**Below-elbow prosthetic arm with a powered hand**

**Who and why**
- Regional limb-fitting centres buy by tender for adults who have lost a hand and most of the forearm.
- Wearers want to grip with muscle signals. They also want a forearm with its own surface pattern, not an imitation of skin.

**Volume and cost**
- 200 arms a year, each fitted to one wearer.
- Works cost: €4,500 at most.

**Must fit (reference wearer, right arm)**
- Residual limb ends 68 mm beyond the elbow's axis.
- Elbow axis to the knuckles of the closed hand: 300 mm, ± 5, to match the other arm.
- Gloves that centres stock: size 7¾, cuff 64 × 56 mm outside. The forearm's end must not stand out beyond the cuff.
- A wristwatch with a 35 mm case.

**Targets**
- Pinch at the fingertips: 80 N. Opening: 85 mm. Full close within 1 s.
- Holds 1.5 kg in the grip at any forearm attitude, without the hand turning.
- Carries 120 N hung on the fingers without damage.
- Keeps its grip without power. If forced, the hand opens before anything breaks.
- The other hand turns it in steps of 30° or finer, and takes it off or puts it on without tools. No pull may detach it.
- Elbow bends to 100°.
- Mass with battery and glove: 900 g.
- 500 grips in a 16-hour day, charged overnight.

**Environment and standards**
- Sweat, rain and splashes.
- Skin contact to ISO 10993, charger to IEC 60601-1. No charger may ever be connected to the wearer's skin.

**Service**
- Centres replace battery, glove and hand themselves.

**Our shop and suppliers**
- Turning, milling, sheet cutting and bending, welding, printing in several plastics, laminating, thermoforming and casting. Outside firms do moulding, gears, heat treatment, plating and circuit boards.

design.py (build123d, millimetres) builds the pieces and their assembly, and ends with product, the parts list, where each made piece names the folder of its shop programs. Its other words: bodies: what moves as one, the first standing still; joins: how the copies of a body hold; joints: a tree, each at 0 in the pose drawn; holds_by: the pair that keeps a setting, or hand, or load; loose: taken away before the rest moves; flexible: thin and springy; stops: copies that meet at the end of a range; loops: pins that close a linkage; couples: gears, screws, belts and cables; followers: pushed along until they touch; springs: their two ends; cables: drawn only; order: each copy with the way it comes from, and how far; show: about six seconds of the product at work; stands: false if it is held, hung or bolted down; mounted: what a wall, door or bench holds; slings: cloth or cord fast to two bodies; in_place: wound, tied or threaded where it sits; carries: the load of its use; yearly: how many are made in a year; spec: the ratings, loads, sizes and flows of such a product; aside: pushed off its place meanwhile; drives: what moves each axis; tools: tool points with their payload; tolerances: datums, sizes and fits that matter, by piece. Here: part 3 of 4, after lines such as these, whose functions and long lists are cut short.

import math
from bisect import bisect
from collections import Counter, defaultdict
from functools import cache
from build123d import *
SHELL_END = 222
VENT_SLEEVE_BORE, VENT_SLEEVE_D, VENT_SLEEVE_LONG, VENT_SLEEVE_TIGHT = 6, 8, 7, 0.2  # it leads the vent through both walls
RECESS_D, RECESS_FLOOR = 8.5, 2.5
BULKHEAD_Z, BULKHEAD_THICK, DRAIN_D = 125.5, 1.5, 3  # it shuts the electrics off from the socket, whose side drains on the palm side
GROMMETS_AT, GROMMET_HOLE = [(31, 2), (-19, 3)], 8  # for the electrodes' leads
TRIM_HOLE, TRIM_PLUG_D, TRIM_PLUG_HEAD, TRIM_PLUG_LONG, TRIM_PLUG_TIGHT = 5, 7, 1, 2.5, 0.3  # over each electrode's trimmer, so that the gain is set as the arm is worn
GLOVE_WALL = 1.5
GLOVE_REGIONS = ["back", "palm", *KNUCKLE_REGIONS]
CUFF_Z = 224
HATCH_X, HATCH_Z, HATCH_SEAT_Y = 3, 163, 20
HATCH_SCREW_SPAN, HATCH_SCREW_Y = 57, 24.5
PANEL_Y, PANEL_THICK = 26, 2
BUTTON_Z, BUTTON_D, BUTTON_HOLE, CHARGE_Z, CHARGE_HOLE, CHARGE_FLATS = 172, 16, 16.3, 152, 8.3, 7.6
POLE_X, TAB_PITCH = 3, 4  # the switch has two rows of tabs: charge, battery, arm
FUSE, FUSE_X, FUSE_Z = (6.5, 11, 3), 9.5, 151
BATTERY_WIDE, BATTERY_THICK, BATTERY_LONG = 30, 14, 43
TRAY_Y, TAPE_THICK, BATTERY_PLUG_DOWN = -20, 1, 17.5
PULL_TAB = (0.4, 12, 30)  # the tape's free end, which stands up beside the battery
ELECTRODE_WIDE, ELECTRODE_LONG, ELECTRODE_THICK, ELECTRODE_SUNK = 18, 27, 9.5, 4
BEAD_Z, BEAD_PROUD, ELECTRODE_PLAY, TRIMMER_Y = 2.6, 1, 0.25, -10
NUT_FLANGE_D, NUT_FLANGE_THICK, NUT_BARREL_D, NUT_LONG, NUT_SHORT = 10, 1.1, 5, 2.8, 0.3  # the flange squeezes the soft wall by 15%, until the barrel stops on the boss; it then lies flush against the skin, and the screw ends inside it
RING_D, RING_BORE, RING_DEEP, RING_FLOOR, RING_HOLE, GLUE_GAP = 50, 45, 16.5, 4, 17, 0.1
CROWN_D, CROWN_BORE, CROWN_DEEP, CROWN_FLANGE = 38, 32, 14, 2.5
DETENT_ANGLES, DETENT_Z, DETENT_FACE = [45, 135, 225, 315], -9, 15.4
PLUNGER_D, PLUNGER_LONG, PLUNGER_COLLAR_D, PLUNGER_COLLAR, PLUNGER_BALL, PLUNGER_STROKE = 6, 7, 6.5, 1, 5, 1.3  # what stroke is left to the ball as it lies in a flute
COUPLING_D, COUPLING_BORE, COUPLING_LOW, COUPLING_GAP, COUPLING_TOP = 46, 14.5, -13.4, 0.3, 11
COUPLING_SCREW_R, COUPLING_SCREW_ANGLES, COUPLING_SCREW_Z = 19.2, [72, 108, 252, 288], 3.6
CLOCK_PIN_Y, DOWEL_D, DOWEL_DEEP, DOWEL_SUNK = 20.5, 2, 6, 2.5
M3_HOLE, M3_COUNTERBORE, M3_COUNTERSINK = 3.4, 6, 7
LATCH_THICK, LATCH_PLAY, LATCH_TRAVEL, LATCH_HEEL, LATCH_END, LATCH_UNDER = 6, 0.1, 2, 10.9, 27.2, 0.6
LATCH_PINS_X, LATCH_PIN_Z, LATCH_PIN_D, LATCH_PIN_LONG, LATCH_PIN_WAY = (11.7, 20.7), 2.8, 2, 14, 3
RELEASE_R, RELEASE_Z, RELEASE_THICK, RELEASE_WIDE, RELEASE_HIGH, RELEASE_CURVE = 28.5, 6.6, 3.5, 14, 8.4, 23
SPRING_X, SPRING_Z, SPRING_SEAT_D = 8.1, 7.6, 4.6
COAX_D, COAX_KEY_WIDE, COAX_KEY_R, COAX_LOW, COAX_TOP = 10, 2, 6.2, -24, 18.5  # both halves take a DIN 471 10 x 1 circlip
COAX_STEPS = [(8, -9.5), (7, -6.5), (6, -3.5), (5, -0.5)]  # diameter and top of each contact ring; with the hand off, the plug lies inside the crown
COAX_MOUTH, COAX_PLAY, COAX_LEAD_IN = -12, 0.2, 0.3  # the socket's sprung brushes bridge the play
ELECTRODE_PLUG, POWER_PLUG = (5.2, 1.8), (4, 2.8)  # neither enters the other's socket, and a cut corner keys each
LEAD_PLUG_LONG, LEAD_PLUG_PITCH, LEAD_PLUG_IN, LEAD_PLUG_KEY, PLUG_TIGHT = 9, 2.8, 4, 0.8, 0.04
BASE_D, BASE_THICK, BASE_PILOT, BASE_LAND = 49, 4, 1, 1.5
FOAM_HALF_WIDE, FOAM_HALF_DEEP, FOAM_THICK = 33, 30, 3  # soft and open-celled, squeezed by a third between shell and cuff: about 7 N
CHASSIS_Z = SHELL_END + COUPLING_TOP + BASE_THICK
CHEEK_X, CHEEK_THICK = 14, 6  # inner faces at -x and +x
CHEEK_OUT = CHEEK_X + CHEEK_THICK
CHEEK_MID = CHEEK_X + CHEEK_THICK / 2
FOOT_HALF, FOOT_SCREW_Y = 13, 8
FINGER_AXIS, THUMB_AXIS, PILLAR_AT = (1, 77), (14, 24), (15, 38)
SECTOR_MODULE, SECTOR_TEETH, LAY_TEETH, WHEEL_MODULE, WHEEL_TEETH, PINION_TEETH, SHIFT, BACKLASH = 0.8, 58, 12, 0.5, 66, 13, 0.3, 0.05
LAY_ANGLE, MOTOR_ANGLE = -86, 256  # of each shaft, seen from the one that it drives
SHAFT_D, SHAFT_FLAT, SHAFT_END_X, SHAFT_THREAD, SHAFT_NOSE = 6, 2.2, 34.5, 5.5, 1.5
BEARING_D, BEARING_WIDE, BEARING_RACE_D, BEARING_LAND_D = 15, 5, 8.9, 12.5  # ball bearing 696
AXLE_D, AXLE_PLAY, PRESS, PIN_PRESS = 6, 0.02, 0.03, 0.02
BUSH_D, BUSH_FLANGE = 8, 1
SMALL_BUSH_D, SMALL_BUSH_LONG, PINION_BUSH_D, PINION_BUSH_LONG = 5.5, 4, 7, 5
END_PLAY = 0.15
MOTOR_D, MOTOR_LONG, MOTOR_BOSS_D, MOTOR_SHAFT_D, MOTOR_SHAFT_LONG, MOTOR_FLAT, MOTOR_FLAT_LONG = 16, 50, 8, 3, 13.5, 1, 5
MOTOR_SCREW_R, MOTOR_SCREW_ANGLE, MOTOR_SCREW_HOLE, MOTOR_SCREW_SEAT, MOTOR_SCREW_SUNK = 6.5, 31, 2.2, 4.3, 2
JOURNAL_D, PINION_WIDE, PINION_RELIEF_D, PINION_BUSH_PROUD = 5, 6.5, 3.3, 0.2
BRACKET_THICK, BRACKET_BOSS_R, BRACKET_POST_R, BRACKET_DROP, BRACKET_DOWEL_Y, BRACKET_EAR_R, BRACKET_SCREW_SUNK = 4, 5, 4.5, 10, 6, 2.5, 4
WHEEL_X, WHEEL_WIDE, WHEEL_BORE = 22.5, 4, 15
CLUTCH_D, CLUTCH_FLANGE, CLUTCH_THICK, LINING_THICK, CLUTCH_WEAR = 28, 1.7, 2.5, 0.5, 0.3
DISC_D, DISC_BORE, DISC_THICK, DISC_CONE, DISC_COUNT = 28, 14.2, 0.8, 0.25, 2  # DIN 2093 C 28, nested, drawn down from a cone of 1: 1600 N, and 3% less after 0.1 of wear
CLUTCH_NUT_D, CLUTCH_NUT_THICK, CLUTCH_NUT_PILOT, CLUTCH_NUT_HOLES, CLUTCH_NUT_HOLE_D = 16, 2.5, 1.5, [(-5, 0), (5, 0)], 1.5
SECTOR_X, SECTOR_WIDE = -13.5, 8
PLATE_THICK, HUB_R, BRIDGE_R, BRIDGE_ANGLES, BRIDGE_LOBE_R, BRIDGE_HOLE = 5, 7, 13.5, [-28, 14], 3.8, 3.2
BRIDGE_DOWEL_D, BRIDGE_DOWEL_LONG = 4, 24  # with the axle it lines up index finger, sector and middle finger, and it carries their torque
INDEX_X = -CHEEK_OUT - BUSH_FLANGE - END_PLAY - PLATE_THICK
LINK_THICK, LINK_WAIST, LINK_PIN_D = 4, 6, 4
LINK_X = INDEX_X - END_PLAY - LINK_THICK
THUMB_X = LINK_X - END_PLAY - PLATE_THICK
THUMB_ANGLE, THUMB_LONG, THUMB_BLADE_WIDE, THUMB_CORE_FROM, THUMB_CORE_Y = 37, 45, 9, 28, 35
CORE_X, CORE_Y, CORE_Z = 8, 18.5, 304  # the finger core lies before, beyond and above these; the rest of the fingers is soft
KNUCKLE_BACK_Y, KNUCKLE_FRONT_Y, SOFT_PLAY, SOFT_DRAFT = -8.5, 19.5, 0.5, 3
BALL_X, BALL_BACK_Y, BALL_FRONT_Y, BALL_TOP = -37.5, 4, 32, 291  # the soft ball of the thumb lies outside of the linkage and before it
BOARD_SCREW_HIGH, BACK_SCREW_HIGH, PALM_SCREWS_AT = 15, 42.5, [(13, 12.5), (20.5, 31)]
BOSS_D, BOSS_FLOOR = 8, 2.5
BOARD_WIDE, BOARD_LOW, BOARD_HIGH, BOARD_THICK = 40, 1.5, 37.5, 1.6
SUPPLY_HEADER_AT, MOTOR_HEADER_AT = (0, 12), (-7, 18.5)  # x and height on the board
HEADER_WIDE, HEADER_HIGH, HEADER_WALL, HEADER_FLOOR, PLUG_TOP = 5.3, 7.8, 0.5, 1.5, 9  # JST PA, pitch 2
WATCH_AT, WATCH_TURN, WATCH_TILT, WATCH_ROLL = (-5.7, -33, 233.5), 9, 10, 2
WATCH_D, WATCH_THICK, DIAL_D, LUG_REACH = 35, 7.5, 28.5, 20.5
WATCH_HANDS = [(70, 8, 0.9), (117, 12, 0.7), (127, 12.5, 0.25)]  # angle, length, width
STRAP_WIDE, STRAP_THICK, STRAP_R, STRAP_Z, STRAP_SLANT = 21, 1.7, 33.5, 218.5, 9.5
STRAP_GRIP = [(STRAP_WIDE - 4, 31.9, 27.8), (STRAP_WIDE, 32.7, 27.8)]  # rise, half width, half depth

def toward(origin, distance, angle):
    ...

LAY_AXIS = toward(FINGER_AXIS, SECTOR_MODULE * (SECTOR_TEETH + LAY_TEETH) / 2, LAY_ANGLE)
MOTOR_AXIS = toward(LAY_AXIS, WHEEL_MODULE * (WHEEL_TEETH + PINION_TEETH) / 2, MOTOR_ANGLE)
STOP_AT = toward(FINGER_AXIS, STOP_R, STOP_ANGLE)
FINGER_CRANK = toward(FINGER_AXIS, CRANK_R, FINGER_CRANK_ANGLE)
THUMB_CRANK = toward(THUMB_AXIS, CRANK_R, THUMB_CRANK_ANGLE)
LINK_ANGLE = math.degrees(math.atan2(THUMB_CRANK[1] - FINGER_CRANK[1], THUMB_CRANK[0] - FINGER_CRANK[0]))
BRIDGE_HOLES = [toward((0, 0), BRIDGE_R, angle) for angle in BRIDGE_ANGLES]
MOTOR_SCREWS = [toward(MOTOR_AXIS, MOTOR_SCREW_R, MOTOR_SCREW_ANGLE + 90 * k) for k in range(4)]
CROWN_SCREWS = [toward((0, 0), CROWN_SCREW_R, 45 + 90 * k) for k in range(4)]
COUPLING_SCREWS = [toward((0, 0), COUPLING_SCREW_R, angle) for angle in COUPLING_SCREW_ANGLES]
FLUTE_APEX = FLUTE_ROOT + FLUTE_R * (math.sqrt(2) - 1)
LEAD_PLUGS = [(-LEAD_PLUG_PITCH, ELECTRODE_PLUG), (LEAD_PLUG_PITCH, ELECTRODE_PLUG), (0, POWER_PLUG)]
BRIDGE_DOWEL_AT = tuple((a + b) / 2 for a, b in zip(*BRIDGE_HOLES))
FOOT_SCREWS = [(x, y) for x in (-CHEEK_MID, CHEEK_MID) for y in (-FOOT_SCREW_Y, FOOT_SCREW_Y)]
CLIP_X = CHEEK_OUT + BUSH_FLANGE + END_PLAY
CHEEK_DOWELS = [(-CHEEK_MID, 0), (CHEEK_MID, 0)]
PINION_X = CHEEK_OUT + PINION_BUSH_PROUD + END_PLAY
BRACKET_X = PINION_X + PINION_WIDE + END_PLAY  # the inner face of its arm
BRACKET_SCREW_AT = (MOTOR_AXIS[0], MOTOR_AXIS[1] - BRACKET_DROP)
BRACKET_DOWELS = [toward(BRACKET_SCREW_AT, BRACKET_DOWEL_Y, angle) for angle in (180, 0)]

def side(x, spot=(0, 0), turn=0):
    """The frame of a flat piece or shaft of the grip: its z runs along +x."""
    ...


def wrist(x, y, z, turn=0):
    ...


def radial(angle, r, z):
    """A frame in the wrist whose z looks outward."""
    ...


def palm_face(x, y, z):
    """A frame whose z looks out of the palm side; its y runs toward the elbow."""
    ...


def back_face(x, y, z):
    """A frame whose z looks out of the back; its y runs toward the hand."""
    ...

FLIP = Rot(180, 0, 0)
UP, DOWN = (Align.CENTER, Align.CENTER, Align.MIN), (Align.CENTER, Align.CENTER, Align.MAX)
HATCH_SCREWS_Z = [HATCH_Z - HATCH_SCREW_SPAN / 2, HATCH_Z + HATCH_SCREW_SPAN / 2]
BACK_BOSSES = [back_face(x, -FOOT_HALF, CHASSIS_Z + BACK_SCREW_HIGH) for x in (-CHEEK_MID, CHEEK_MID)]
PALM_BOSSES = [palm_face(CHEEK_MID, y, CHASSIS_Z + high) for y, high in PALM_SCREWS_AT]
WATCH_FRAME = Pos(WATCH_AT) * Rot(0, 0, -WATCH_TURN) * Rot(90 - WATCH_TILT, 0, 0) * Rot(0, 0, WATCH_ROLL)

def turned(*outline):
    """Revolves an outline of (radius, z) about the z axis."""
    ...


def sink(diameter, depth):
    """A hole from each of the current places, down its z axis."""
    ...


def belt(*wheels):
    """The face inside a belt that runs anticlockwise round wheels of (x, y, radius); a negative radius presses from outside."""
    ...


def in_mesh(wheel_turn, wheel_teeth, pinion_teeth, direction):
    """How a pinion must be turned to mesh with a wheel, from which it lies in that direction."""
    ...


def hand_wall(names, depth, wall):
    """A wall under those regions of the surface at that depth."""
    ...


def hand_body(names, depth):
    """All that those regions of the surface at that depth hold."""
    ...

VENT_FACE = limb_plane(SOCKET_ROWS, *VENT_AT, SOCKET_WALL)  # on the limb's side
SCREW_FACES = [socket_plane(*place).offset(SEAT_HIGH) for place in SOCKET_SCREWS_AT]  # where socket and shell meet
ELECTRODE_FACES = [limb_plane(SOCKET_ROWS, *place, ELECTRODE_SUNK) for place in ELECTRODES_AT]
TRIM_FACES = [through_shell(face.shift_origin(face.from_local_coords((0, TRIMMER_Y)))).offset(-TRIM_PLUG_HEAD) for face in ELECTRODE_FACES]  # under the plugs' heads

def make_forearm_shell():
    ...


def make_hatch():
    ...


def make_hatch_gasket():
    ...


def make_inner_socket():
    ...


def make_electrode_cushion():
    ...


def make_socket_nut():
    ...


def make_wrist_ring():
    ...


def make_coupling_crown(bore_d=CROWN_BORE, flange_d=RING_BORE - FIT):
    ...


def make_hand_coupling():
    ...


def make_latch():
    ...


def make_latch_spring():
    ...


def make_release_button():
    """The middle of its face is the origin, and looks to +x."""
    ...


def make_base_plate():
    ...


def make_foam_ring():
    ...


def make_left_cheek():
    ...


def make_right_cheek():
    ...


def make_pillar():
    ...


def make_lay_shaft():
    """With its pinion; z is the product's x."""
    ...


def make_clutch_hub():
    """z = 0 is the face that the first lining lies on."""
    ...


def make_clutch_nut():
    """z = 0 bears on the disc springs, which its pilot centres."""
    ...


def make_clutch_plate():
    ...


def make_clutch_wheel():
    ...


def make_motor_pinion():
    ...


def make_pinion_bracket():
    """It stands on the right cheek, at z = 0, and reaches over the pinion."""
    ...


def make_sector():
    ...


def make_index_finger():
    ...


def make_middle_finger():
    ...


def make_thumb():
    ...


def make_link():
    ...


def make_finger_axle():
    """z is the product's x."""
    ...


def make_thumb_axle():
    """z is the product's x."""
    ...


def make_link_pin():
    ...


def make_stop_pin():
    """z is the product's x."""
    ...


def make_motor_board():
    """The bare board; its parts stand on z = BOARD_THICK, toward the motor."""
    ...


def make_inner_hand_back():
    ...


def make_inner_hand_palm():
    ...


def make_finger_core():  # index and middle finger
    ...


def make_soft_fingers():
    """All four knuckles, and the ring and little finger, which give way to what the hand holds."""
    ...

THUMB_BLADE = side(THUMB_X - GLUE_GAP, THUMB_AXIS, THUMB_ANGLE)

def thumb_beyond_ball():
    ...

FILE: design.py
def make_thumb_core():
    with BuildPart() as core:
        add(hand_body(["thumb"], GLOVE_WALL))
        add(thumb_beyond_ball(), mode=Mode.INTERSECT)
        with BuildSketch(Plane(THUMB_BLADE)):
            SlotOverall(2 * (THUMB_LONG + GLUE_GAP), THUMB_BLADE_WIDE + 2 * GLUE_GAP)
        extrude(amount=PLATE_THICK + 2 * GLUE_GAP, mode=Mode.SUBTRACT)
    return core.part


def make_thumb_ball():
    with BuildPart() as linkage:
        with Locations(THUMB_BLADE * Pos(0, -THUMB_BLADE_WIDE / 2 - 3 * SOFT_PLAY, BALL_X - THUMB_X + GLUE_GAP)):
            Box(120, 60, 90, align=(Align.CENTER, Align.MIN, Align.MIN))
        with Locations((BALL_X, BALL_FRONT_Y, CORE_Z)):
            Box(90, 60, 90, align=(Align.MIN, Align.MAX, Align.MAX))
    with BuildPart() as ball:
        add(hand_body(["back", "palm", "thumb"], GLOVE_WALL))
        with Locations((0, BALL_BACK_Y, BALL_TOP)):
            Box(140, 80, 80, align=(Align.CENTER, Align.MIN, Align.MAX), mode=Mode.INTERSECT)
        add(thumb_beyond_ball(), mode=Mode.SUBTRACT)
        add(linkage.part, mode=Mode.SUBTRACT)
    return ball.part


# ---- Bought parts -------------------------------------------------------------------------------------------------
def make_glove(regions):
    """One seamless skin, drawn as the part that goes with the fingers and the part that goes with the thumb."""
    with BuildPart() as glove:
        add(hand_wall(regions, 0, GLOVE_WALL))
    return glove.part


def make_screw(kind, size, length):
    head_d, head_high, key = {("ISO4762", 2): (3.8, 2, 1.5), ("ISO4762", 3): (5.5, 3, 2.5), ("ISO7380", 2.5): (4.7, 1.4, 1.5), ("ISO7380", 3): (5.7, 1.65, 2),
                              ("ISO10642", 2.5): (5.6, 1.55, 1.5), ("ISO10642", 3): (6.72, 1.86, 2)}[kind, size]
    r, top = size / 2, 0 if kind == "ISO10642" else head_high
    head = {"ISO4762": [(r, 0), (head_d / 2, 0), (head_d / 2, 0.9 * top), (0.45 * head_d, top)],
            "ISO7380": [(r, 0), (head_d / 2, 0), (head_d / 2, 0.15 * top), (0.44 * head_d, 0.45 * top), (0.25 * head_d, top)],
            "ISO10642": [(r, -head_high), (head_d / 2, 0)]}[kind]
    with BuildPart() as screw:
        turned((0, -length), (r - 0.3, -length), (r, 0.3 - length), *head, (0, top))
        with BuildSketch(Plane.XY.offset(top)):
            RegularPolygon(key / 2, 6, major_radius=False)
        extrude(amount=-0.55 * head_high, mode=Mode.SUBTRACT)
    return screw.part


def make_dowel(diameter, length, edge=None):
    with BuildPart() as dowel:
        Cylinder(diameter / 2, length, align=UP)
        chamfer(dowel.edges().filter_by(GeomType.CIRCLE), edge or diameter / 10)
    return dowel.part


def make_tube(bore, diameter, length, align=UP):
    with BuildPart() as tube:
        Cylinder(diameter / 2, length, align=align)
        Cylinder(bore / 2, length, align=align, mode=Mode.SUBTRACT)
    return tube.part


def make_grommet():
    """Its skin is pierced for the lead, and closes on it."""
    r, flange = GROMMET_HOLE / 2, 1.8
    with BuildPart() as grommet:
        turned((2.5, -flange), (r + 2, -flange), (r + 2, 0), (r, 0), (r, BULKHEAD_THICK), (r + 2, BULKHEAD_THICK), (r + 2, BULKHEAD_THICK + flange), (0.55, BULKHEAD_THICK + flange),
               (0.55, BULKHEAD_THICK + 1), (2.5, BULKHEAD_THICK + 1))
    return grommet.part


def make_trimmer_plug():
    r, stem = TRIM_PLUG_D / 2, (TRIM_HOLE + TRIM_PLUG_TIGHT) / 2
    with BuildPart() as plug:
        turned((0, -TRIM_PLUG_LONG), (stem - 0.5, -TRIM_PLUG_LONG), (stem, 0.8 - TRIM_PLUG_LONG), (stem, 0), (r, 0), (r, TRIM_PLUG_HEAD - 0.4), (r - 0.4, TRIM_PLUG_HEAD), (0, TRIM_PLUG_HEAD))
    return plug.part


def make_hexagon_nut(bore, flats, high):
    with BuildPart() as nut:
        with BuildSketch():
            RegularPolygon(flats / 2, 6, major_radius=False)
            Circle(bore / 2, mode=Mode.SUBTRACT)
        extrude(amount=high)
    return nut.part


def make_ball(diameter, z=0.0):
    with BuildPart() as ball:
        with Locations((0, 0, z)):
            Sphere(diameter / 2)
    return ball.part


def make_e_clip(groove_d, diameter, thick):
    with BuildPart() as clip:
        with BuildSketch():
            Circle(diameter / 2)
            Circle(groove_d / 2, mode=Mode.SUBTRACT)
            Rectangle(diameter, 0.82 * groove_d, align=(Align.MIN, Align.CENTER), mode=Mode.SUBTRACT)
        extrude(amount=thick)
    return clip.part


def make_circlip():
    """DIN 471 10 x 1, sprung into its groove."""
    groove_r, lug, gap = 4.8, 3.3, 2.4
    with BuildPart() as ring:
        with BuildSketch():
            with Locations((0, 0.36)):
                Circle(groove_r + 1.44)
            with Locations((0, -0.6 * groove_r)):
                Rectangle(gap + 6, groove_r + lug, align=(Align.CENTER, Align.MAX))
            Circle(groove_r + lug, mode=Mode.INTERSECT)
            Circle(groove_r, mode=Mode.SUBTRACT)
            Rectangle(gap, 2 * groove_r + lug, align=(Align.CENTER, Align.MAX), mode=Mode.SUBTRACT)
            with Locations((-2.7, -6), (2.7, -6)):
                Circle(0.75, mode=Mode.SUBTRACT)
        extrude(amount=1)
    return ring.part


def make_flanged_bush():
    with BuildPart() as bush:
        turned((AXLE_D / 2, -5), (BUSH_D / 2 - 0.3, -5), (BUSH_D / 2, -4.5), (BUSH_D / 2, 0), (6, 0), (6, BUSH_FLANGE), (AXLE_D / 2 + 0.3, BUSH_FLANGE),
               (AXLE_D / 2, BUSH_FLANGE - 0.3))
    return bush.part


def make_disc_spring():
    with BuildPart() as disc:
        turned((DISC_D / 2, 0), (DISC_D / 2, DISC_THICK), (DISC_BORE / 2, DISC_THICK + DISC_CONE), (DISC_BORE / 2, DISC_CONE))
    return disc.part


def make_plunger_body():
    """Its face is z = 0, the ball looks to +z."""
    r, collar, bore = PLUNGER_D / 2, PLUNGER_COLLAR_D / 2, PLUNGER_BALL / 2 + 0.05
    with BuildPart() as body:
        turned((bore, 0), (bore, 0.5 - PLUNGER_LONG), (0, 0.5 - PLUNGER_LONG), (0, -PLUNGER_LONG), (r - 0.3, -PLUNGER_LONG), (r, 0.3 - PLUNGER_LONG), (r, -PLUNGER_COLLAR),
               (collar, -PLUNGER_COLLAR), (collar, 0))
    return body.part


def make_motor_case():
    """Its face is z = 0, the shaft looks to +z."""
    r = MOTOR_D / 2
    with BuildPart() as case:
        turned((0, -MOTOR_LONG), (r - 0.6, -MOTOR_LONG), (r, 0.6 - MOTOR_LONG), (r, -26.2), (r - 0.3, -26), (r, -25.8), (r, 0), ((MOTOR_BOSS_D - 0.03) / 2, 0),
               ((MOTOR_BOSS_D - 0.03) / 2, 1), (MOTOR_SHAFT_D / 2 + 0.02, 1), (MOTOR_SHAFT_D / 2 + 0.02, -8), (0, -8))
        with PolarLocations(MOTOR_SCREW_R, 4, MOTOR_SCREW_ANGLE):
            sink(2, 4.5)
    return case.part


def make_motor_shaft():
    with BuildPart() as shaft:
        with Locations((0, 0, -8)):
            Cylinder((MOTOR_SHAFT_D - 0.02) / 2, MOTOR_SHAFT_LONG + 8, align=UP)
        with Locations((MOTOR_FLAT + 1, 0, MOTOR_SHAFT_LONG)):
            Box(2, MOTOR_SHAFT_D, MOTOR_FLAT_LONG, align=DOWN, mode=Mode.SUBTRACT)
    return shaft.part


def plug_outline(size, grow=0.0):
    x, y = ((across + grow) / 2 for across in size)
    with BuildSketch(mode=Mode.PRIVATE) as outline:
        Polygon((-x, -y), (x, -y), (x, y - LEAD_PLUG_KEY), (x - LEAD_PLUG_KEY, y), (-x, y), align=None)
    return outline.sketch


def make_lead_plug(size):
    with BuildPart() as plug:
        extrude(plug_outline(size), LEAD_PLUG_LONG)
    return plug.part


def make_coaxial_plug():
    r, floor = COAX_D / 2, -CROWN_DEEP
    steps = [spot for (d, top), low in zip(COAX_STEPS, [floor + 1.5, *(top for _, top in COAX_STEPS)]) for spot in ((d / 2, low), (d / 2, top))]
    with BuildPart() as plug:
        turned((0, COAX_LOW), (r - 0.3, COAX_LOW), (r, COAX_LOW + 0.3), (r, -RING_DEEP - 1.1), (r - 0.2, -RING_DEEP - 1.1), (r - 0.2, -RING_DEEP), (r, -RING_DEEP),
               (r, floor), (7, floor), (7, floor + 1.5), *steps, (0, COAX_STEPS[-1][1]))
        with Locations((0, 0, floor)):
            Box(COAX_KEY_R - 0.2, COAX_KEY_WIDE - 0.1, 2.2, align=(Align.MIN, Align.CENTER, Align.MAX))
        for y, size in LEAD_PLUGS:
            extrude(plug_outline(size, -PLUG_TIGHT).moved(Pos(0, y, COAX_LOW)), LEAD_PLUG_IN, mode=Mode.SUBTRACT)
    return plug.part


def make_coaxial_socket():
    r, low, seat, back = COAX_D / 2, COAX_MOUTH, COUPLING_TOP - BASE_PILOT, COUPLING_TOP + BASE_THICK + BASE_LAND
    steps = [spot for (d, top), start in zip(COAX_STEPS, [low, *(top + 0.5 for _, top in COAX_STEPS)]) for bore in [(d + COAX_PLAY) / 2]
             for spot in ((bore + COAX_LEAD_IN, start), (bore, start + COAX_LEAD_IN), (bore, top + 0.5))]
    with BuildPart() as socket:
        turned((0, COAX_TOP), (r - 0.3, COAX_TOP), (r, COAX_TOP - 0.3), (r, back + 1.1), (r - 0.2, back + 1.1), (r - 0.2, back), (r, back), (r, seat), (6, seat),
               (6, low), *steps, (0, steps[-1][1]))
        with Locations((0, 0, seat)):
            Box(COAX_KEY_R - 0.2, COAX_KEY_WIDE - 0.1, 4, align=(Align.MIN, Align.CENTER, Align.MIN))
    return socket.part


def make_block(wide, long, high, corner=0.3):
    with BuildPart() as block:
        with BuildSketch():
            RectangleRounded(wide, long, corner)
        extrude(amount=high)
    return block.part

def plug_pocket(poles):
    """The room for a plug and its key, in a header that stands on z = 0."""
    with Locations((0, 0, HEADER_FLOOR)):
        Box(2 * poles + 2 - 2 * HEADER_WALL, HEADER_WIDE - 2 * HEADER_WALL, HEADER_HIGH, align=UP, mode=Mode.SUBTRACT)
        with Locations((0, HEADER_WIDE / 2 - HEADER_WALL / 2, 0)):
            Box(2 * poles - 2.4, 1, HEADER_HIGH, align=UP, mode=Mode.SUBTRACT)


def make_header(poles):
    """JST PA, upright."""
    with BuildPart() as header:
        Box(2 * poles + 2, HEADER_WIDE, HEADER_HIGH, align=UP)
        plug_pocket(poles)
    return header.part


def make_header_plug(poles):
    with BuildPart() as plug:
        with Locations((0, 0, HEADER_FLOOR)):
            Box(2 * poles + 2 - 2 * HEADER_WALL + PLUG_TIGHT, HEADER_WIDE - 2 * HEADER_WALL + PLUG_TIGHT, PLUG_TOP - HEADER_FLOOR, align=UP)
            with Locations((0, HEADER_WIDE / 2 - 0.35, 0)):
                Box(2 * poles - 2.6, 0.6, PLUG_TOP - HEADER_FLOOR, align=UP)
    return plug.part


def make_battery():
    """Its socket stands on the protection board, at the elbow's end."""
    with BuildPart() as battery:
        Box(BATTERY_WIDE, BATTERY_LONG, BATTERY_THICK, align=UP)
        fillet(battery.edges().filter_by(Axis.Y), 2)
        with Locations((0, BATTERY_PLUG_DOWN, BATTERY_THICK - HEADER_HIGH)):
            plug_pocket(2)
    return battery.part


def make_battery_tape():
    """It lets go when its tab is pulled."""
    with BuildPart() as tape:
        Box(BATTERY_WIDE - 5, BATTERY_LONG - 5, TAPE_THICK, align=UP)
        with Locations((-BATTERY_WIDE / 2, 0, 0)):
            Box(5, PULL_TAB[1], TAPE_THICK, align=(Align.MIN, Align.CENTER, Align.MIN))
            Box(*PULL_TAB, align=(Align.MAX, Align.CENTER, Align.MIN))
    return tape.part


def make_electrode():
    """Its skin side is z = 0."""
    with BuildPart() as electrode:
        with BuildSketch():
            RectangleRounded(ELECTRODE_WIDE, ELECTRODE_LONG, 3)
        extrude(amount=ELECTRODE_THICK)
        chamfer(electrode.edges().group_by(Axis.Z)[-1], 1)
        with BuildSketch(Plane.XY.offset(BEAD_Z)):  # the bead that it rests on
            RectangleRounded(ELECTRODE_WIDE + 2 * BEAD_PROUD, ELECTRODE_LONG + 2 * BEAD_PROUD, 3 + BEAD_PROUD)
        extrude(amount=1.2)
        with Locations((0, -8.5), (0, 0), (0, 8.5)):  # contacts
            Box(12, 4, 0.4, align=DOWN)
        with Locations((0, TRIMMER_Y, ELECTRODE_THICK)):  # gain trimmer
            sink(4, 0.6)
    return electrode.part


def make_button_body():
    r = BUTTON_D / 2
    with BuildPart() as body:
        turned((0, -18), (r - 1, -18), (r - 1, -10), (r, -10), (r, 0), (r + 1, 0), (r + 1, 0.7), (r + 0.2, 1.5), (r - 1.9, 1.5), (r - 1.9, -2.6), (0, -2.6))
        with Locations(*[(x, k * TAB_PITCH, -18) for x in (-POLE_X, POLE_X) for k in (-1, 0, 1)]):
            Box(2.2, 0.5, 5, align=DOWN)
    return body.part


def make_button_cap():
    with BuildPart() as cap:
        turned((0, -1), (BUTTON_D / 2 - 2, -1), (BUTTON_D / 2 - 2, 1.55), (BUTTON_D / 2 - 2.25, 1.8), (0, 1.8))
    return cap.part


def make_charge_socket():
    with BuildPart() as body:
        Cylinder(4, 12, align=DOWN)
        Box(8, 7.3, 24, mode=Mode.INTERSECT)
        turned((0, 0), (5.1, 0), (5.1, 1), (4.6, 1.5), (0, 1.5))
        with Locations((0, 0, 1.5)):
            sink(3.9, 9)
    return body.part


def make_charge_contacts():
    with BuildPart() as contacts:
        with Locations((0, 0, -7.5)):
            Cylinder(0.65, 8, align=UP)
        with Locations((0, -2.6, -12), (0, 0, -12), (0, 2.6, -12)):
            Box(1.6, 0.3, 5, align=DOWN)
    return contacts.part


def make_charge_cap():
    with BuildPart() as cap:
        turned((1.2, -4), (1.8, -4), (2.05, -3.5), (2.05, 0), (5.5, 0), (5.5, 0.8), (5, 1.3), (0, 1.3), (0, 0), (1.2, 0))
    return cap.part


def make_watch_case():
    """The dial looks to +z, 12 o'clock lies on +x."""
    r, top = WATCH_D / 2, WATCH_THICK / 2
    with BuildPart() as case:
        with BuildSketch():
            add(belt((LUG_REACH - 1, -9.5, 1), (LUG_REACH - 1, 9.5, 1), (0, 0, r), (1 - LUG_REACH, 9.5, 1), (1 - LUG_REACH, -9.5, 1), (0, -r + 2, 3)))
            Circle(r)
        extrude(amount=9, both=True)
        with BuildSketch(Plane.XZ):  # the lugs droop round the wrist
            with BuildLine():
                ThreePointArc((-22, -1.6), (0, top - 1), (22, -1.6))
                Polyline((22, -1.6), (22, -6.5), (19, -6.5), (14, -top + 0.8), (-14, -top + 0.8), (-19, -6.5), (-22, -6.5), (-22, -1.6))
            make_face()
        extrude(amount=20, both=True, mode=Mode.INTERSECT)
        turned((0, -top), (r - 4, -top), (r - 0.3, -top + 2), (r - 0.3, top - 2), (r - 1, top - 0.6), (r - 2.2, top), (0, top))
        with Locations((0, 0, top)):
            sink(DIAL_D + 1, 0.9)
            sink(DIAL_D, 2.6)
        with Locations(Location((0, -r - 1.2, -1), (90, 0, 0))):
            sink(3.4, 1.6)
    return case.part


def make_watch_dial():
    with BuildPart() as dial:
        with BuildSketch():
            Circle(DIAL_D / 2)
            with PolarLocations(DIAL_D / 2 - 3.2, 11, -60, 330):  # the hours' marks
                Rectangle(2.4, 0.6, mode=Mode.SUBTRACT)
        extrude(amount=0.4)
        with Locations((0, -10, 0.4)):  # date window
            Box(2.8, 3.4, 0.3, align=DOWN, mode=Mode.SUBTRACT)
    return dial.part


def make_watch_hands():
    with BuildPart() as hands:
        Cylinder(1.1, 0.8, align=UP)
        for k, (angle, length, width) in enumerate(WATCH_HANDS):
            with Locations(Location((0, 0, 0.15 + 0.2 * k), (0, 0, angle - WATCH_ROLL))):
                Box(length, width, 0.15, align=(Align.MIN, Align.CENTER, Align.MIN))
    return hands.part


def make_watch_strap():
    """Its lower edge lies loosely over the shell, its upper edge is buckled tight on the glove."""
    with BuildPart() as strap:
        for grow, mode in ((STRAP_THICK, Mode.ADD), (0, Mode.SUBTRACT)):
            for rise, half_wide, half_deep in ((0, STRAP_R, STRAP_R), *STRAP_GRIP):
                with BuildSketch(Location((0, 0, STRAP_Z + rise), (-STRAP_SLANT, 0, 0))):
                    Ellipse(half_wide + grow, (half_deep + grow) / math.cos(math.radians(STRAP_SLANT)))
            loft(ruled=True, mode=mode)
        with Locations(WATCH_FRAME):
            Box(2 * LUG_REACH, 60, 30, mode=Mode.SUBTRACT)
    return strap.part


def make_watch_buckle():
    with BuildPart() as buckle:
        with BuildSketch():
            RectangleRounded(12, STRAP_WIDE + 4, 2.5)
            RectangleRounded(8, STRAP_WIDE + 0.4, 1, mode=Mode.SUBTRACT)
            Rectangle(12, 2)
        extrude(amount=1.6)
    return buckle.part


# ---- Places of the copies -------------------------------------------------------------------------------------------
LAY_TURN = in_mesh(0, SECTOR_TEETH, LAY_TEETH, LAY_ANGLE)
MOTOR_TURN = in_mesh(LAY_TURN, WHEEL_TEETH, PINION_TEETH, MOTOR_ANGLE)
PLATE_X = WHEEL_X + WHEEL_WIDE + LINING_THICK
NUT_X = PLATE_X + CLUTCH_THICK + DISC_COUNT * DISC_THICK + DISC_CONE
M3_SUNK = (M3_COUNTERSINK - 6.72) / 2
BATTERY_Y = TRAY_Y + TAPE_THICK
BOARD_FRAME = palm_face(0, -FOOT_HALF - BOARD_THICK, CHASSIS_Z) * Rot(0, 0, 180)
HEADERS = [BOARD_FRAME * Pos(-x, high, BOARD_THICK) for x, high in (SUPPLY_HEADER_AT, MOTOR_HEADER_AT)]
BATTERY_SOCKET = palm_face(HATCH_X, BATTERY_Y + BATTERY_THICK - HEADER_HIGH, HATCH_Z - BATTERY_PLUG_DOWN)
FUSES = [back_face(HATCH_X + x, PANEL_Y - PANEL_THICK, FUSE_Z) for x in (FUSE_X, -FUSE_X)]
BEARING_FACES = [side(-CHEEK_X - BEARING_WIDE, LAY_AXIS), side(CHEEK_X, LAY_AXIS)]
PLUNGERS = [wrist(0, 0, 0) * radial(angle, DETENT_FACE, DETENT_Z) for angle in DETENT_ANGLES]
DETENT_BALL_Z = FLUTE_APEX - PLUNGER_BALL / math.sqrt(2) - DETENT_FACE  # on both flanks of a flute
LATCHES = [wrist(0, 0, 0, turn) for turn in (0, 180)]
PLUG_Z = SHELL_END + COAX_LOW + LEAD_PLUG_IN - LEAD_PLUG_LONG
STRAP_EDGES = [Vector(0, y, STRAP_Z + rise - y * math.tan(math.radians(STRAP_SLANT))) for rise, y in ((0, STRAP_R + STRAP_THICK), (STRAP_WIDE, STRAP_GRIP[1][2] + STRAP_THICK))]
STRAP_BACK = Plane((STRAP_EDGES[0] + STRAP_EDGES[1]) / 2, (1, 0, 0), (STRAP_EDGES[1] - STRAP_EDGES[0]).cross(Vector(1, 0, 0))).location

if __name__ == "__main__":
    socket_screw, socket_nut, electrode = make_screw("ISO4762", 3, 5), make_socket_nut(), make_electrode()
    small_screw, circlip, release_button, link_pin = make_screw("ISO7380", 2.5, 8), make_circlip(), make_release_button(), make_link_pin()
    small_bush, bush, small_dowel = make_tube(LINK_PIN_D, SMALL_BUSH_D, SMALL_BUSH_LONG), make_flanged_bush(), make_dowel(DOWEL_D, 8)
    axle_clip, pin_clip, two_pole_plug, latch = make_e_clip(5, 11, 0.7), make_e_clip(3.2, 7, 0.6), make_header_plug(2), make_latch()
    assembly = Compound(children=[
        Location() * make_forearm_shell(),  # Forearm shell-1
        Location() * make_inner_socket(),  # Inner socket-1
        *[face.offset(RECESS_FLOOR).location * socket_screw for face in SCREW_FACES],  # Socket screw
        *[face.offset(-NUT_SHORT).location * socket_nut for face in SCREW_FACES],  # Socket nut
        VENT_FACE.location * make_tube(VENT_SLEEVE_BORE, VENT_SLEEVE_D, VENT_SLEEVE_LONG),  # Vent sleeve-1
        *[face.location * electrode for face in ELECTRODE_FACES],  # Electrode
        *[face.offset(ELECTRODE_THICK).location * make_electrode_cushion() for face in ELECTRODE_FACES],  # Electrode cushion
        *[face.location * make_trimmer_plug() for face in TRIM_FACES],  # Trimmer plug
        *[Pos(x, y, BULKHEAD_Z) * make_grommet() for x, y in GROMMETS_AT],  # Grommet
        palm_face(HATCH_X, TRAY_Y, HATCH_Z) * make_battery_tape(),  # Battery tape-1
        palm_face(HATCH_X, BATTERY_Y, HATCH_Z) * make_battery(),  # Battery-1
        BATTERY_SOCKET * two_pole_plug,  # Battery plug-1
        Location() * make_hatch(),  # Hatch-1
        palm_face(HATCH_X, HATCH_SEAT_Y, HATCH_Z) * make_hatch_gasket(),  # Hatch gasket-1
        FUSES[0] * make_block(*FUSE, 1),  # Main fuse-1
        FUSES[1] * make_block(*FUSE, 1),  # Charging fuse-1
        *[palm_face(HATCH_X, HATCH_SEAT_Y, z) * make_tube(3, 4, 4, DOWN) for z in HATCH_SCREWS_Z],  # Hatch insert
        *[palm_face(HATCH_X, HATCH_SCREW_Y, z) * make_screw("ISO7380", 3, 8) for z in HATCH_SCREWS_Z],  # Hatch screw
        palm_face(HATCH_X, PANEL_Y, BUTTON_Z) * make_button_body(),  # Power switch-1
        palm_face(HATCH_X, PANEL_Y, BUTTON_Z) * make_button_cap(),  # Power switch button-1
        palm_face(HATCH_X, PANEL_Y - PANEL_THICK - 3, BUTTON_Z) * make_hexagon_nut(BUTTON_D, BUTTON_D + 2, 3),  # Power switch nut-1
        palm_face(HATCH_X, PANEL_Y, CHARGE_Z) * make_charge_socket(),  # Charging socket-1
        palm_face(HATCH_X, PANEL_Y, CHARGE_Z) * make_charge_contacts(),  # Charging socket contacts-1
        palm_face(HATCH_X, PANEL_Y - PANEL_THICK - 2, CHARGE_Z) * make_hexagon_nut(8, 10, 2),  # Charging socket nut-1
        palm_face(HATCH_X, PANEL_Y + 1.5, CHARGE_Z) * make_charge_cap(),  # Charging socket cap-1

        wrist(0, 0, 0) * make_wrist_ring(),  # Wrist ring-1
        wrist(0, 0, 0) * make_coupling_crown(),  # Coupling crown-1
        *[wrist(x, y, -CROWN_DEEP) * make_screw("ISO10642", 2.5, 6) for x, y in CROWN_SCREWS],  # Crown screw
        wrist(0, 0, 0) * make_coaxial_plug(),  # Coaxial plug-1
        *[place * circlip for place in (wrist(0, 0, -RING_DEEP - 1), wrist(0, 0, COUPLING_TOP + BASE_THICK + BASE_LAND, 180))],  # Circlip
        *[Pos(0, y, PLUG_Z) * make_lead_plug(size) for y, size in LEAD_PLUGS[:2]],  # Electrode plug
        Pos(0, 0, PLUG_Z) * make_lead_plug(POWER_PLUG),  # Power plug-1
        wrist(0, 0, 0) * make_coaxial_socket(),  # Coaxial socket-1
        wrist(0, 0, 0) * make_hand_coupling(),  # Hand coupling-1
        *[place * make_plunger_body() for place in PLUNGERS],  # Detent plunger
        *[place * make_ball(PLUNGER_BALL, DETENT_BALL_Z) for place in PLUNGERS],  # Detent ball
        *[place * back_face(0, LATCH_THICK / 2, 0) * latch for place in LATCHES],  # Latch
        *[place * radial(0, SPRING_X, SPRING_Z) * make_latch_spring() for place in LATCHES],  # Latch spring
        *[place * back_face(x, LATCH_PIN_LONG / 2, LATCH_PIN_Z) * make_dowel(LATCH_PIN_D, LATCH_PIN_LONG) for x in LATCH_PINS_X for place in LATCHES],  # Latch pin
        *[place * Pos(RELEASE_R, 0, RELEASE_Z) * release_button for place in LATCHES],  # Release button
        wrist(0, 0, COUPLING_TOP) * make_base_plate(),  # Base plate-1
        *[wrist(x, y, COUPLING_SCREW_Z) * FLIP * make_screw("ISO4762", 3, 12) for x, y in COUPLING_SCREWS],  # Coupling screw
        *[wrist(x, y, z) * small_dowel for x, y, z in ((0, CLOCK_PIN_Y, COUPLING_TOP + DOWEL_SUNK - 8), *((*spot, COUPLING_TOP + BASE_THICK - DOWEL_SUNK) for spot in CHEEK_DOWELS))],  # Dowel
        *[wrist(x, y, COUPLING_TOP + M3_SUNK) * FLIP * make_screw("ISO10642", 3, 10) for x, y in FOOT_SCREWS],  # Foot screw
        Pos(0, 0, CUFF_Z - FOAM_THICK) * make_foam_ring(),  # Foam ring-1

        side(-CHEEK_X) * make_left_cheek(),  # Left cheek-1
        side(CHEEK_X) * make_right_cheek(),  # Right cheek-1
        side(0, PILLAR_AT) * make_pillar(),  # Pillar-1
        *[place * make_screw("ISO10642", 3, 10) for place in (side(M3_SUNK - CHEEK_OUT, PILLAR_AT) * FLIP, side(CHEEK_OUT - M3_SUNK, PILLAR_AT))],  # Pillar screw
        *[place * bush for axis in (FINGER_AXIS, THUMB_AXIS) for place in (side(-CHEEK_OUT, axis) * FLIP, side(CHEEK_OUT, axis))],  # Axle bush
        side(0, STOP_AT) * make_stop_pin(),  # Stop pin-1
        side(CHEEK_OUT - M3_SUNK, STOP_AT) * make_screw("ISO10642", 3, 10),  # Stop screw-1
        side(CHEEK_X, MOTOR_AXIS) * make_motor_case(),  # Gear motor-1
        side(CHEEK_X, MOTOR_AXIS, MOTOR_TURN) * make_motor_shaft(),  # Gear motor shaft-1
        *[side(CHEEK_OUT - MOTOR_SCREW_SUNK, spot) * make_screw("ISO4762", 2, 8) for spot in MOTOR_SCREWS],  # Motor screw
        *[side(x, MOTOR_AXIS) * make_tube(JOURNAL_D, PINION_BUSH_D, PINION_BUSH_LONG) for x in (CHEEK_OUT + PINION_BUSH_PROUD - PINION_BUSH_LONG, BRACKET_X)],  # Pinion bush
        side(CHEEK_OUT) * make_pinion_bracket(),  # Pinion bracket-1
        *[side(CHEEK_OUT - BRACKET_THICK, spot) * small_dowel for spot in BRACKET_DOWELS],  # Bracket dowel
        side(BRACKET_X + BRACKET_THICK - BRACKET_SCREW_SUNK, BRACKET_SCREW_AT) * make_screw("ISO4762", 3, 12),  # Bracket screw-1
        *[side(LINK_X, crank) * small_bush for crank in (FINGER_CRANK, THUMB_CRANK)],  # Small bush
        side(PINION_X, MOTOR_AXIS, MOTOR_TURN) * make_motor_pinion(),  # Motor pinion-1
        *[place * make_tube(BEARING_RACE_D, BEARING_D, BEARING_WIDE) for place in BEARING_FACES],  # Bearing outer ring
        *[place * make_tube(SHAFT_D, BEARING_RACE_D, BEARING_WIDE) for place in BEARING_FACES],  # Bearing inner ring
        side(0, LAY_AXIS, LAY_TURN) * make_lay_shaft(),  # Lay shaft-1
        side(WHEEL_X - LINING_THICK, LAY_AXIS, LAY_TURN) * make_clutch_hub(),  # Clutch hub-1
        *[side(x - LINING_THICK, LAY_AXIS) * make_tube(WHEEL_BORE, CLUTCH_D, LINING_THICK) for x in (WHEEL_X, PLATE_X)],  # Clutch lining
        side(WHEEL_X, LAY_AXIS, LAY_TURN) * make_clutch_wheel(),  # Clutch wheel-1
        side(PLATE_X, LAY_AXIS, LAY_TURN) * make_clutch_plate(),  # Clutch plate-1
        *[side(PLATE_X + CLUTCH_THICK + k * DISC_THICK, LAY_AXIS) * make_disc_spring() for k in range(DISC_COUNT)],  # Disc spring
        side(NUT_X, LAY_AXIS) * make_clutch_nut(),  # Clutch nut, thread lock-1
        side(SECTOR_X, FINGER_AXIS) * make_sector(),  # Sector-1
        side(INDEX_X, FINGER_AXIS) * make_index_finger(),  # Index finger-1
        side(SECTOR_X + SECTOR_WIDE, FINGER_AXIS) * make_middle_finger(),  # Middle finger-1
        *[side(INDEX_X, FINGER_AXIS) * Pos(hole) * FLIP * make_screw("ISO4762", 3, 25) for hole in BRIDGE_HOLES],  # Bridge screw
        side(INDEX_X, FINGER_AXIS) * Pos(BRIDGE_DOWEL_AT) * make_dowel(BRIDGE_DOWEL_D, BRIDGE_DOWEL_LONG),  # Bridge dowel-1
        side(0, FINGER_AXIS) * make_finger_axle(),  # Finger axle-1
        side(THUMB_X, THUMB_AXIS, THUMB_ANGLE) * make_thumb(),  # Thumb-1
        side(0, THUMB_AXIS) * make_thumb_axle(),  # Thumb axle-1
        *[side(CLIP_X, axis, 180) * axle_clip for axis in (FINGER_AXIS, THUMB_AXIS)],  # Axle clip
        side(LINK_X, FINGER_CRANK, LINK_ANGLE) * make_link(),  # Link-1
        *[place * link_pin for place in (side(INDEX_X + PLATE_THICK, FINGER_CRANK) * FLIP, side(THUMB_X, THUMB_CRANK))],  # Link pin
        *[place * pin_clip for place in (side(LINK_X - END_PLAY - 0.6, FINGER_CRANK), side(INDEX_X, THUMB_CRANK, 180))],  # Link clip
        BOARD_FRAME * make_motor_board(),  # Motor board-1
        *[back_face(x, -FOOT_HALF - BOARD_THICK, CHASSIS_Z + BOARD_SCREW_HIGH) * small_screw for x in (-CHEEK_MID, CHEEK_MID)],  # Board screw
        HEADERS[0] * make_header(4),  # Supply header-1
        HEADERS[0] * make_header_plug(4),  # Supply plug-1
        HEADERS[1] * make_header(2),  # Motor header-1
        HEADERS[1] * two_pole_plug,  # Motor plug-1

        Location() * make_inner_hand_back(),  # Inner hand back-1
        Location() * make_inner_hand_palm(),  # Inner hand palm-1
        *[boss * Pos(0, 0, BOSS_FLOOR) * small_screw for boss in BACK_BOSSES + PALM_BOSSES],  # Inner hand screw
        Location() * make_finger_core(),  # Finger core-1
        Location() * make_thumb_core(),  # Thumb core-1
        Location() * make_soft_fingers(),  # Soft fingers-1
        Location() * make_thumb_ball(),  # Thumb ball-1
        Location() * make_glove(GLOVE_REGIONS),  # Glove-1
        Location() * make_glove(["thumb"]),  # Glove thumb-1

        WATCH_FRAME * make_watch_case(),  # Watch case-1
        WATCH_FRAME * Pos(0, 0, WATCH_THICK / 2 - 2.6) * make_watch_dial(),  # Watch dial-1
        WATCH_FRAME * Pos(0, 0, WATCH_THICK / 2 - 2.2) * make_watch_hands(),  # Watch hands-1
        WATCH_FRAME * Pos(0, 0, WATCH_THICK / 2 - 0.9) * make_dowel(DIAL_D + 1, 0.9, 0.2),  # Watch glass-1
        WATCH_FRAME * Location((0, 0.4 - WATCH_D / 2, -1), (90, 0, 0)) * make_dowel(3.2, 2.4),  # Watch crown-1
        Location() * make_watch_strap(),  # Watch strap-1
        STRAP_BACK * make_watch_buckle(),  # Watch buckle-1
    ])


def copies(name, count):
    return [f"{name}-{k}" for k in range(1, count + 1)]


def made(name, material, finish, **more):
    return {name: {"folder": name.lower().replace(" ", "_"), "material": material, "finish": finish, **more}}


def thread(male, size, pitch, start, end):
    return {"male": male, "d": size, "pitch": pitch, "from": list(start), "to": list(end)}


def grip_point(x, spot):
    return [x, spot[0], CHASSIS_Z + spot[1]]


def put(names, way, travel):
    return {"put": [names] if isinstance(names, str) else names, "from": list(way), "travel": travel}


def lead(d, colour, body, *stops):
    """A cable through places, each with its direction."""
    return {"d": d, "finish": f"{colour} plastic", "through": [[body, list(at), list(way)] for at, way in stops]}


def from_battery(pin):
    """Where a wire leaves the battery's plug."""
    return (BATTERY_SOCKET * Pos(pin, 0, PLUG_TOP)).position, PALM


def switch_tab(pole, row):
    """The tip of a tab: poles are +1 and -1; rows are -1 for charging, 0 for the battery and 1 for the arm."""
    return HATCH_X + pole * POLE_X, TAB_Y, BUTTON_Z + row * TAB_PITCH


def fuse_leg(k, end):
    return (FUSES[k] * Pos(0, end * FUSE[1] / 3, FUSE[2])).position


def electrode_lead(k, plug_y):
    """It leaves an electrode, runs between socket and shell, through its grommet and past the battery."""
    face, (x, y) = ELECTRODE_FACES[k], GROMMETS_AT[k]
    return lead(1.1, "grey", "forearm", (face.from_local_coords((0, ELECTRODE_LONG / 2, 8)), face.y_dir), ((x, y, BULKHEAD_Z - 4), TIPS), ((x, y, BULKHEAD_Z + 6), TIPS),
                ((0.85 * x, 0.5 * y + 1, HATCH_Z + 6), TIPS), ((0, plug_y, PLUG_Z), TIPS))


def on_board(header, pin):
    """Where a wire enters the plug on that header."""
    return header[0] + pin, PLUG_TOP - FOOT_HALF, CHASSIS_Z + header[1]


LEFT, RIGHT, BACK, PALM, ELBOW, TIPS = (-1, 0, 0), (1, 0, 0), (0, -1, 0), (0, 1, 0), (0, 0, -1), (0, 0, 1)
OCHRE, SKIN = "#c98f22 paint", "#dca47e rubber"
MOTOR = "planetary gear motor 16 x 50, coreless DC 7.2 V 3 A, 62:1, gearhead for 0.5 N m and 0.8 N m briefly, with backstop and suppression capacitor"
PLUNGER = "ball plunger 6 x 7, smooth with collar, to press in, stainless, ball 5, 16 to 32 N"
SWITCH = "panel push button 16 mm, latching, flush, two changeover contacts, 3 A, IP65"
CHARGE = "DC barrel socket, panel 3.5 x 1.35, M8, 12 V 1 A"
GLOVE = "cosmetic glove for a myoelectric hand, right, size 7 3/4, seamless silicone"
WATCH = "quartz wrist watch 35 mm with resin strap"
WATCH_COPIES = [f"Watch {part}-1" for part in ("case", "dial", "hands", "glass", "crown", "strap", "buckle")]
LEAD_PLUG_COPIES = ["Power plug-1", *copies("Electrode plug", 2)]
WRIST_AT = [0, 0, SHELL_END]
TAB_Y, TAG_Y = PANEL_Y - 23, PANEL_Y - 17

product = {
    "name": "Below-elbow prosthetic arm with a myoelectric hand",
    "yearly": 200,
    "stands": False,
    "mounted": ["Inner socket-1"],  # it hangs on the wearer's elbow
    "pieces": {
        **made("Forearm shell", "PA12", OCHRE),
        **made("Hatch", "PA12", OCHRE),
        **made("Hatch gasket", "foam", "grey foam"),
        **made("Inner socket", "TPU", "#eab598 rubber"),
        **made("Electrode cushion", "foam", "grey foam"),
        **made("Socket nut", "stainless steel 316", "stainless steel", threads=[thread(False, 3, 0.5, (0, 0, 0), (0, 0, -NUT_LONG))]),
        **made("Wrist ring", "aluminium 6061-T6", "anodised aluminium"),
        **made("Coupling crown", "stainless steel 420", "stainless steel"),
        **made("Hand coupling", "aluminium 7075-T6", "dark grey anodised aluminium"),
        **made("Latch", "stainless steel 420", "stainless steel"),
        **made("Latch spring", "stainless steel 304", "stainless steel"),
        **made("Release button", "PA12", "grey plastic"),
        **made("Base plate", "aluminium 7075-T6", "aluminium"),
        **made("Foam ring", "foam", "#ddd6c6 foam"),
        **made("Left cheek", "aluminium 7075-T6", "aluminium"),
        **made("Right cheek", "aluminium 7075-T6", "aluminium"),
        **made("Pillar", "aluminium 7075-T6", "aluminium"),
        **made("Lay shaft", "alloy steel 42CrMo4", "blackened steel", threads=[thread(True, SHAFT_D, 1, (0, 0, SHAFT_END_X), (0, 0, SHAFT_END_X - SHAFT_THREAD))]),
        **made("Clutch hub", "phosphor bronze", "bronze"),
        **made("Clutch plate", "alloy steel 42CrMo4", "blackened steel"),
        **made("Clutch nut, thread lock", "stainless steel 303", "stainless steel", folder="clutch_nut",
               threads=[thread(False, SHAFT_D, 1, (0, 0, -CLUTCH_NUT_PILOT), (0, 0, CLUTCH_NUT_THICK))]),
        **made("Clutch wheel", "alloy steel 42CrMo4", "blackened steel"),
        **made("Motor pinion", "alloy steel 42CrMo4", "blackened steel"),
        **made("Sector", "alloy steel 42CrMo4", "blackened steel"),
        **made("Index finger", "aluminium 7075-T6", "aluminium"),
        **made("Middle finger", "aluminium 7075-T6", "aluminium"),
        **made("Thumb", "aluminium 7075-T6", "aluminium"),
        **made("Link", "stainless steel 304", "stainless steel"),
        **made("Finger axle", "alloy steel 42CrMo4", "blackened steel"),
        **made("Thumb axle", "alloy steel 42CrMo4", "blackened steel"),
        **made("Link pin", "alloy steel 42CrMo4", "blackened steel"),
        **made("Stop pin", "alloy steel 42CrMo4", "blackened steel"),
        **made("Pinion bracket", "aluminium 7075-T6", "aluminium"),
        **made("Motor board", "FR4", "green"),
        **made("Inner hand back", "PA12", "#e6d9c8 plastic"),
        **made("Inner hand palm", "PA12", "#e6d9c8 plastic"),
        **made("Finger core", "PA12", "#e6d9c8 plastic"),
        **made("Thumb core", "PA12", "#e6d9c8 plastic"),
        **made("Soft fingers", "foam", "#e6d9c8 foam"),
        **made("Thumb ball", "foam", "#e6d9c8 foam"),
        # The glove is moulded half open and slides on the powdered cores, so it stretches about 15% either way and takes 0.4 N m; it is drawn as it lies
        "Glove": {"bought": GLOVE, "material": "silicone", "finish": SKIN, "grams": 60},
        "Glove thumb": {"bought": GLOVE, "material": "silicone", "finish": SKIN, "grams": 12},
        "Socket screw": {"bought": "ISO4762 M3x5", "finish": "stainless steel"},
        "Hatch screw": {"bought": "ISO7380 M3x8", "finish": "stainless steel"},
        "Hatch insert": {"bought": "INSERT M3x4"},
        "Crown screw": {"bought": "ISO10642 M2.5x6"},
        "Coupling screw": {"bought": "ISO4762 M3x12"},
        "Foot screw": {"bought": "ISO10642 M3x10"},
        "Stop screw": {"bought": "ISO10642 M3x10"},
        "Bracket screw": {"bought": "ISO4762 M3x12"},
        "Bracket dowel": {"bought": "ISO2338 2x8"},
        "Pillar screw": {"bought": "ISO10642 M3x10"},
        "Motor screw": {"bought": "ISO4762 M2x8"},
        "Bridge screw": {"bought": "ISO4762 M3x25"},
        "Board screw": {"bought": "ISO7380 M2.5x8"},
        "Inner hand screw": {"bought": "ISO7380 M2.5x8"},
        "Dowel": {"bought": "ISO2338 2x8"},
        "Latch pin": {"bought": "ISO2338 2x14"},
        "Bridge dowel": {"bought": "ISO2338 4x24"},
        "Axle clip": {"bought": "DIN6799 5"},
        "Link clip": {"bought": "DIN6799 3.2"},

        "Bearing outer ring": {"bought": "BEARING 696"},
        "Bearing inner ring": {"bought": "BEARING 696"},
        "Circlip": {"bought": "shaft circlip DIN 471 10 x 1, groove 9.6 x 1.1", "material": "spring steel", "finish": "blackened spring steel", "grams": 0.43, "flexible": True},
        "Axle bush": {"bought": "flanged plain bush 6 x 8 x 6, flange 12, plastic", "material": "filled pa6 with solid lubricant", "finish": "dark grey plastic", "grams": 0.28},
        "Small bush": {"bought": "wrapped composite bush 4 x 5.5 x 4", "material": "mild steel strip with sintered bronze and PTFE lining", "finish": "tin-plated steel", "grams": 0.34},
        "Pinion bush": {"bought": "wrapped composite bush 5 x 7 x 5", "material": "mild steel strip with sintered bronze and PTFE lining", "finish": "tin-plated steel", "grams": 0.71},
        "Grommet": {"bought": "rubber grommet for an 8 mm hole, 1.5 mm panel, with membrane", "material": "rubber EPDM", "finish": "black rubber", "grams": 0.5},
        "Trimmer plug": {"bought": "blanking plug for a 5 mm hole, flat head 7", "material": "silicone", "finish": "#c98f22 rubber", "grams": 0.1},
        "Vent sleeve": {"bought": "silicone tube 6 x 8, cut 7 long", "material": "silicone", "finish": "black rubber", "grams": 0.18},
        "Clutch lining": {"bought": "wet friction lining for torque limiters 28 x 15 x 0.5, to bond, for grease or oil, 6 MPa", "material": "woven carbon and phenolic friction lining", "finish": "dark grey plastic", "grams": 0.3},
        "Disc spring": {"bought": "disc spring 28 x 14.2 x 0.8 (DIN 2093, series C), drawn under its load of 800 N", "material": "spring steel 51CrV4", "finish": "phosphated, dark grey", "grams": 2.87},
        "Detent plunger": {"bought": PLUNGER, "material": "stainless steel 303", "finish": "stainless steel", "grams": 0.6},
        "Detent ball": {"bought": PLUNGER, "material": "hardened steel", "finish": "hardened steel", "grams": 0.5},
        "Gear motor": {"bought": MOTOR, "material": "steel", "finish": "nickel", "grams": 49,
                       "threads": [thread(False, 2, 0.4, (*spot, 0), (*spot, -4.5)) for spot in (toward((0, 0), MOTOR_SCREW_R, MOTOR_SCREW_ANGLE + 90 * k) for k in range(4))]},
        "Gear motor shaft": {"bought": MOTOR, "material": "hardened steel", "finish": "steel", "grams": 1.2},
        "Coaxial plug": {"bought": "coaxial wrist plug, slip ring of 4 poles, 12 V 3 A", "material": "PBT with gold-plated rings", "finish": "black plastic", "grams": 4},
        "Coaxial socket": {"bought": "coaxial wrist socket, slip ring brushes of 4 poles, 12 V 3 A", "material": "PBT with gold-plated contacts", "finish": "black plastic", "grams": 4},
        "Electrode plug": {"bought": "keyed flat electrode plug, 3 poles, 1 A", "material": "PA6", "finish": "grey plastic", "grams": 0.1},
        "Power plug": {"bought": "keyed power plug, 2 poles, 3 A", "material": "PA6", "finish": "red plastic", "grams": 0.15},
        "Supply header": {"bought": "JST PA header B04B-PASK, 4 poles, 3 A", "material": "PA6", "finish": "white plastic", "grams": 0.3},
        "Supply plug": {"bought": "JST PA plug PAP-04V-S, 4 poles, 3 A", "material": "PA6", "finish": "white plastic", "grams": 0.2},
        "Motor header": {"bought": "JST PA header B02B-PASK, 2 poles, 3 A", "material": "PA6", "finish": "white plastic", "grams": 0.2},
        "Motor plug": {"bought": "JST PA plug PAP-02V-S, 2 poles, 3 A", "material": "PA6", "finish": "white plastic", "grams": 0.1},
        "Battery plug": {"bought": "JST PA plug PAP-02V-S, 2 poles, 3 A", "material": "PA6", "finish": "white plastic", "grams": 0.1},
        "Main fuse": {"bought": "resettable PTC fuse, radial, 16 V, holds 1.1 A, trips at 2.2 A", "material": "epoxy", "finish": "yellow plastic", "grams": 0.4},
        "Charging fuse": {"bought": "resettable PTC fuse, radial, 30 V, holds 0.4 A, trips at 0.8 A", "material": "epoxy", "finish": "yellow plastic", "grams": 0.4},
        "Electrode": {"bought": "myoelectric electrode sensor with amplifier 27 x 18 x 9.5, 5 to 8.4 V 1 mA", "material": "ABS with titanium contacts", "finish": "#d9b79c plastic", "grams": 4.5},
        "Battery": {"bought": "lithium polymer battery 2S 7.4 V 800 mAh 5 A, built in, with protection board, thermistor and socket", "material": "lithium polymer", "finish": "blue plastic", "grams": 38},
        "Battery tape": {"bought": "double-sided stretch-release foam tape 1 mm, with pull tab", "material": "foam", "finish": "grey foam", "grams": 0.3},
        "Power switch": {"bought": SWITCH, "material": "stainless steel 304", "finish": "stainless steel", "grams": 9, "threads": [thread(True, BUTTON_D, 1, (0, 0, 0), (0, 0, -10))]},
        "Power switch button": {"bought": SWITCH, "material": "stainless steel 304", "finish": "stainless steel", "grams": 1.5},
        "Power switch nut": {"bought": "panel nut M16 x 1", "material": "nickel brass", "finish": "nickel", "grams": 2, "threads": [thread(False, BUTTON_D, 1, (0, 0, 0), (0, 0, 3))]},
        "Charging socket": {"bought": CHARGE, "material": "pa6, glass-filled", "finish": "black plastic", "grams": 0.79, "threads": [thread(True, 8, 0.75, (0, 0, -12), (0, 0, 0))]},
        "Charging socket contacts": {"bought": CHARGE, "material": "brass, nickel-plated", "finish": "nickel", "grams": 0.18},
        "Charging socket nut": {"bought": "panel nut M8 x 0.75", "material": "brass, nickel-plated", "finish": "nickel", "grams": 0.6, "threads": [thread(False, 8, 0.75, (0, 0, 0), (0, 0, 2))]},
        "Charging socket cap": {"bought": "dust cap for a DC barrel socket 3.5 x 1.35", "material": "silicone", "finish": "black rubber", "grams": 0.17},
        "Watch case": {"bought": WATCH, "material": "ABS", "finish": "#17181a plastic", "grams": 11},
        "Watch dial": {"bought": WATCH, "material": "brass", "finish": "#f6f5ee paint", "grams": 1},
        "Watch hands": {"bought": WATCH, "material": "brass", "finish": "black paint", "grams": 0.05},
        "Watch glass": {"bought": WATCH, "material": "acrylic", "finish": "clear", "grams": 0.7},
        "Watch crown": {"bought": WATCH, "material": "stainless steel 304", "finish": "stainless steel", "grams": 0.2},
        "Watch strap": {"bought": WATCH, "material": "TPU", "finish": "#1d1d1b rubber", "grams": 7},
        "Watch buckle": {"bought": WATCH, "material": "ABS", "finish": "#17181a plastic", "grams": 0.5},
    },
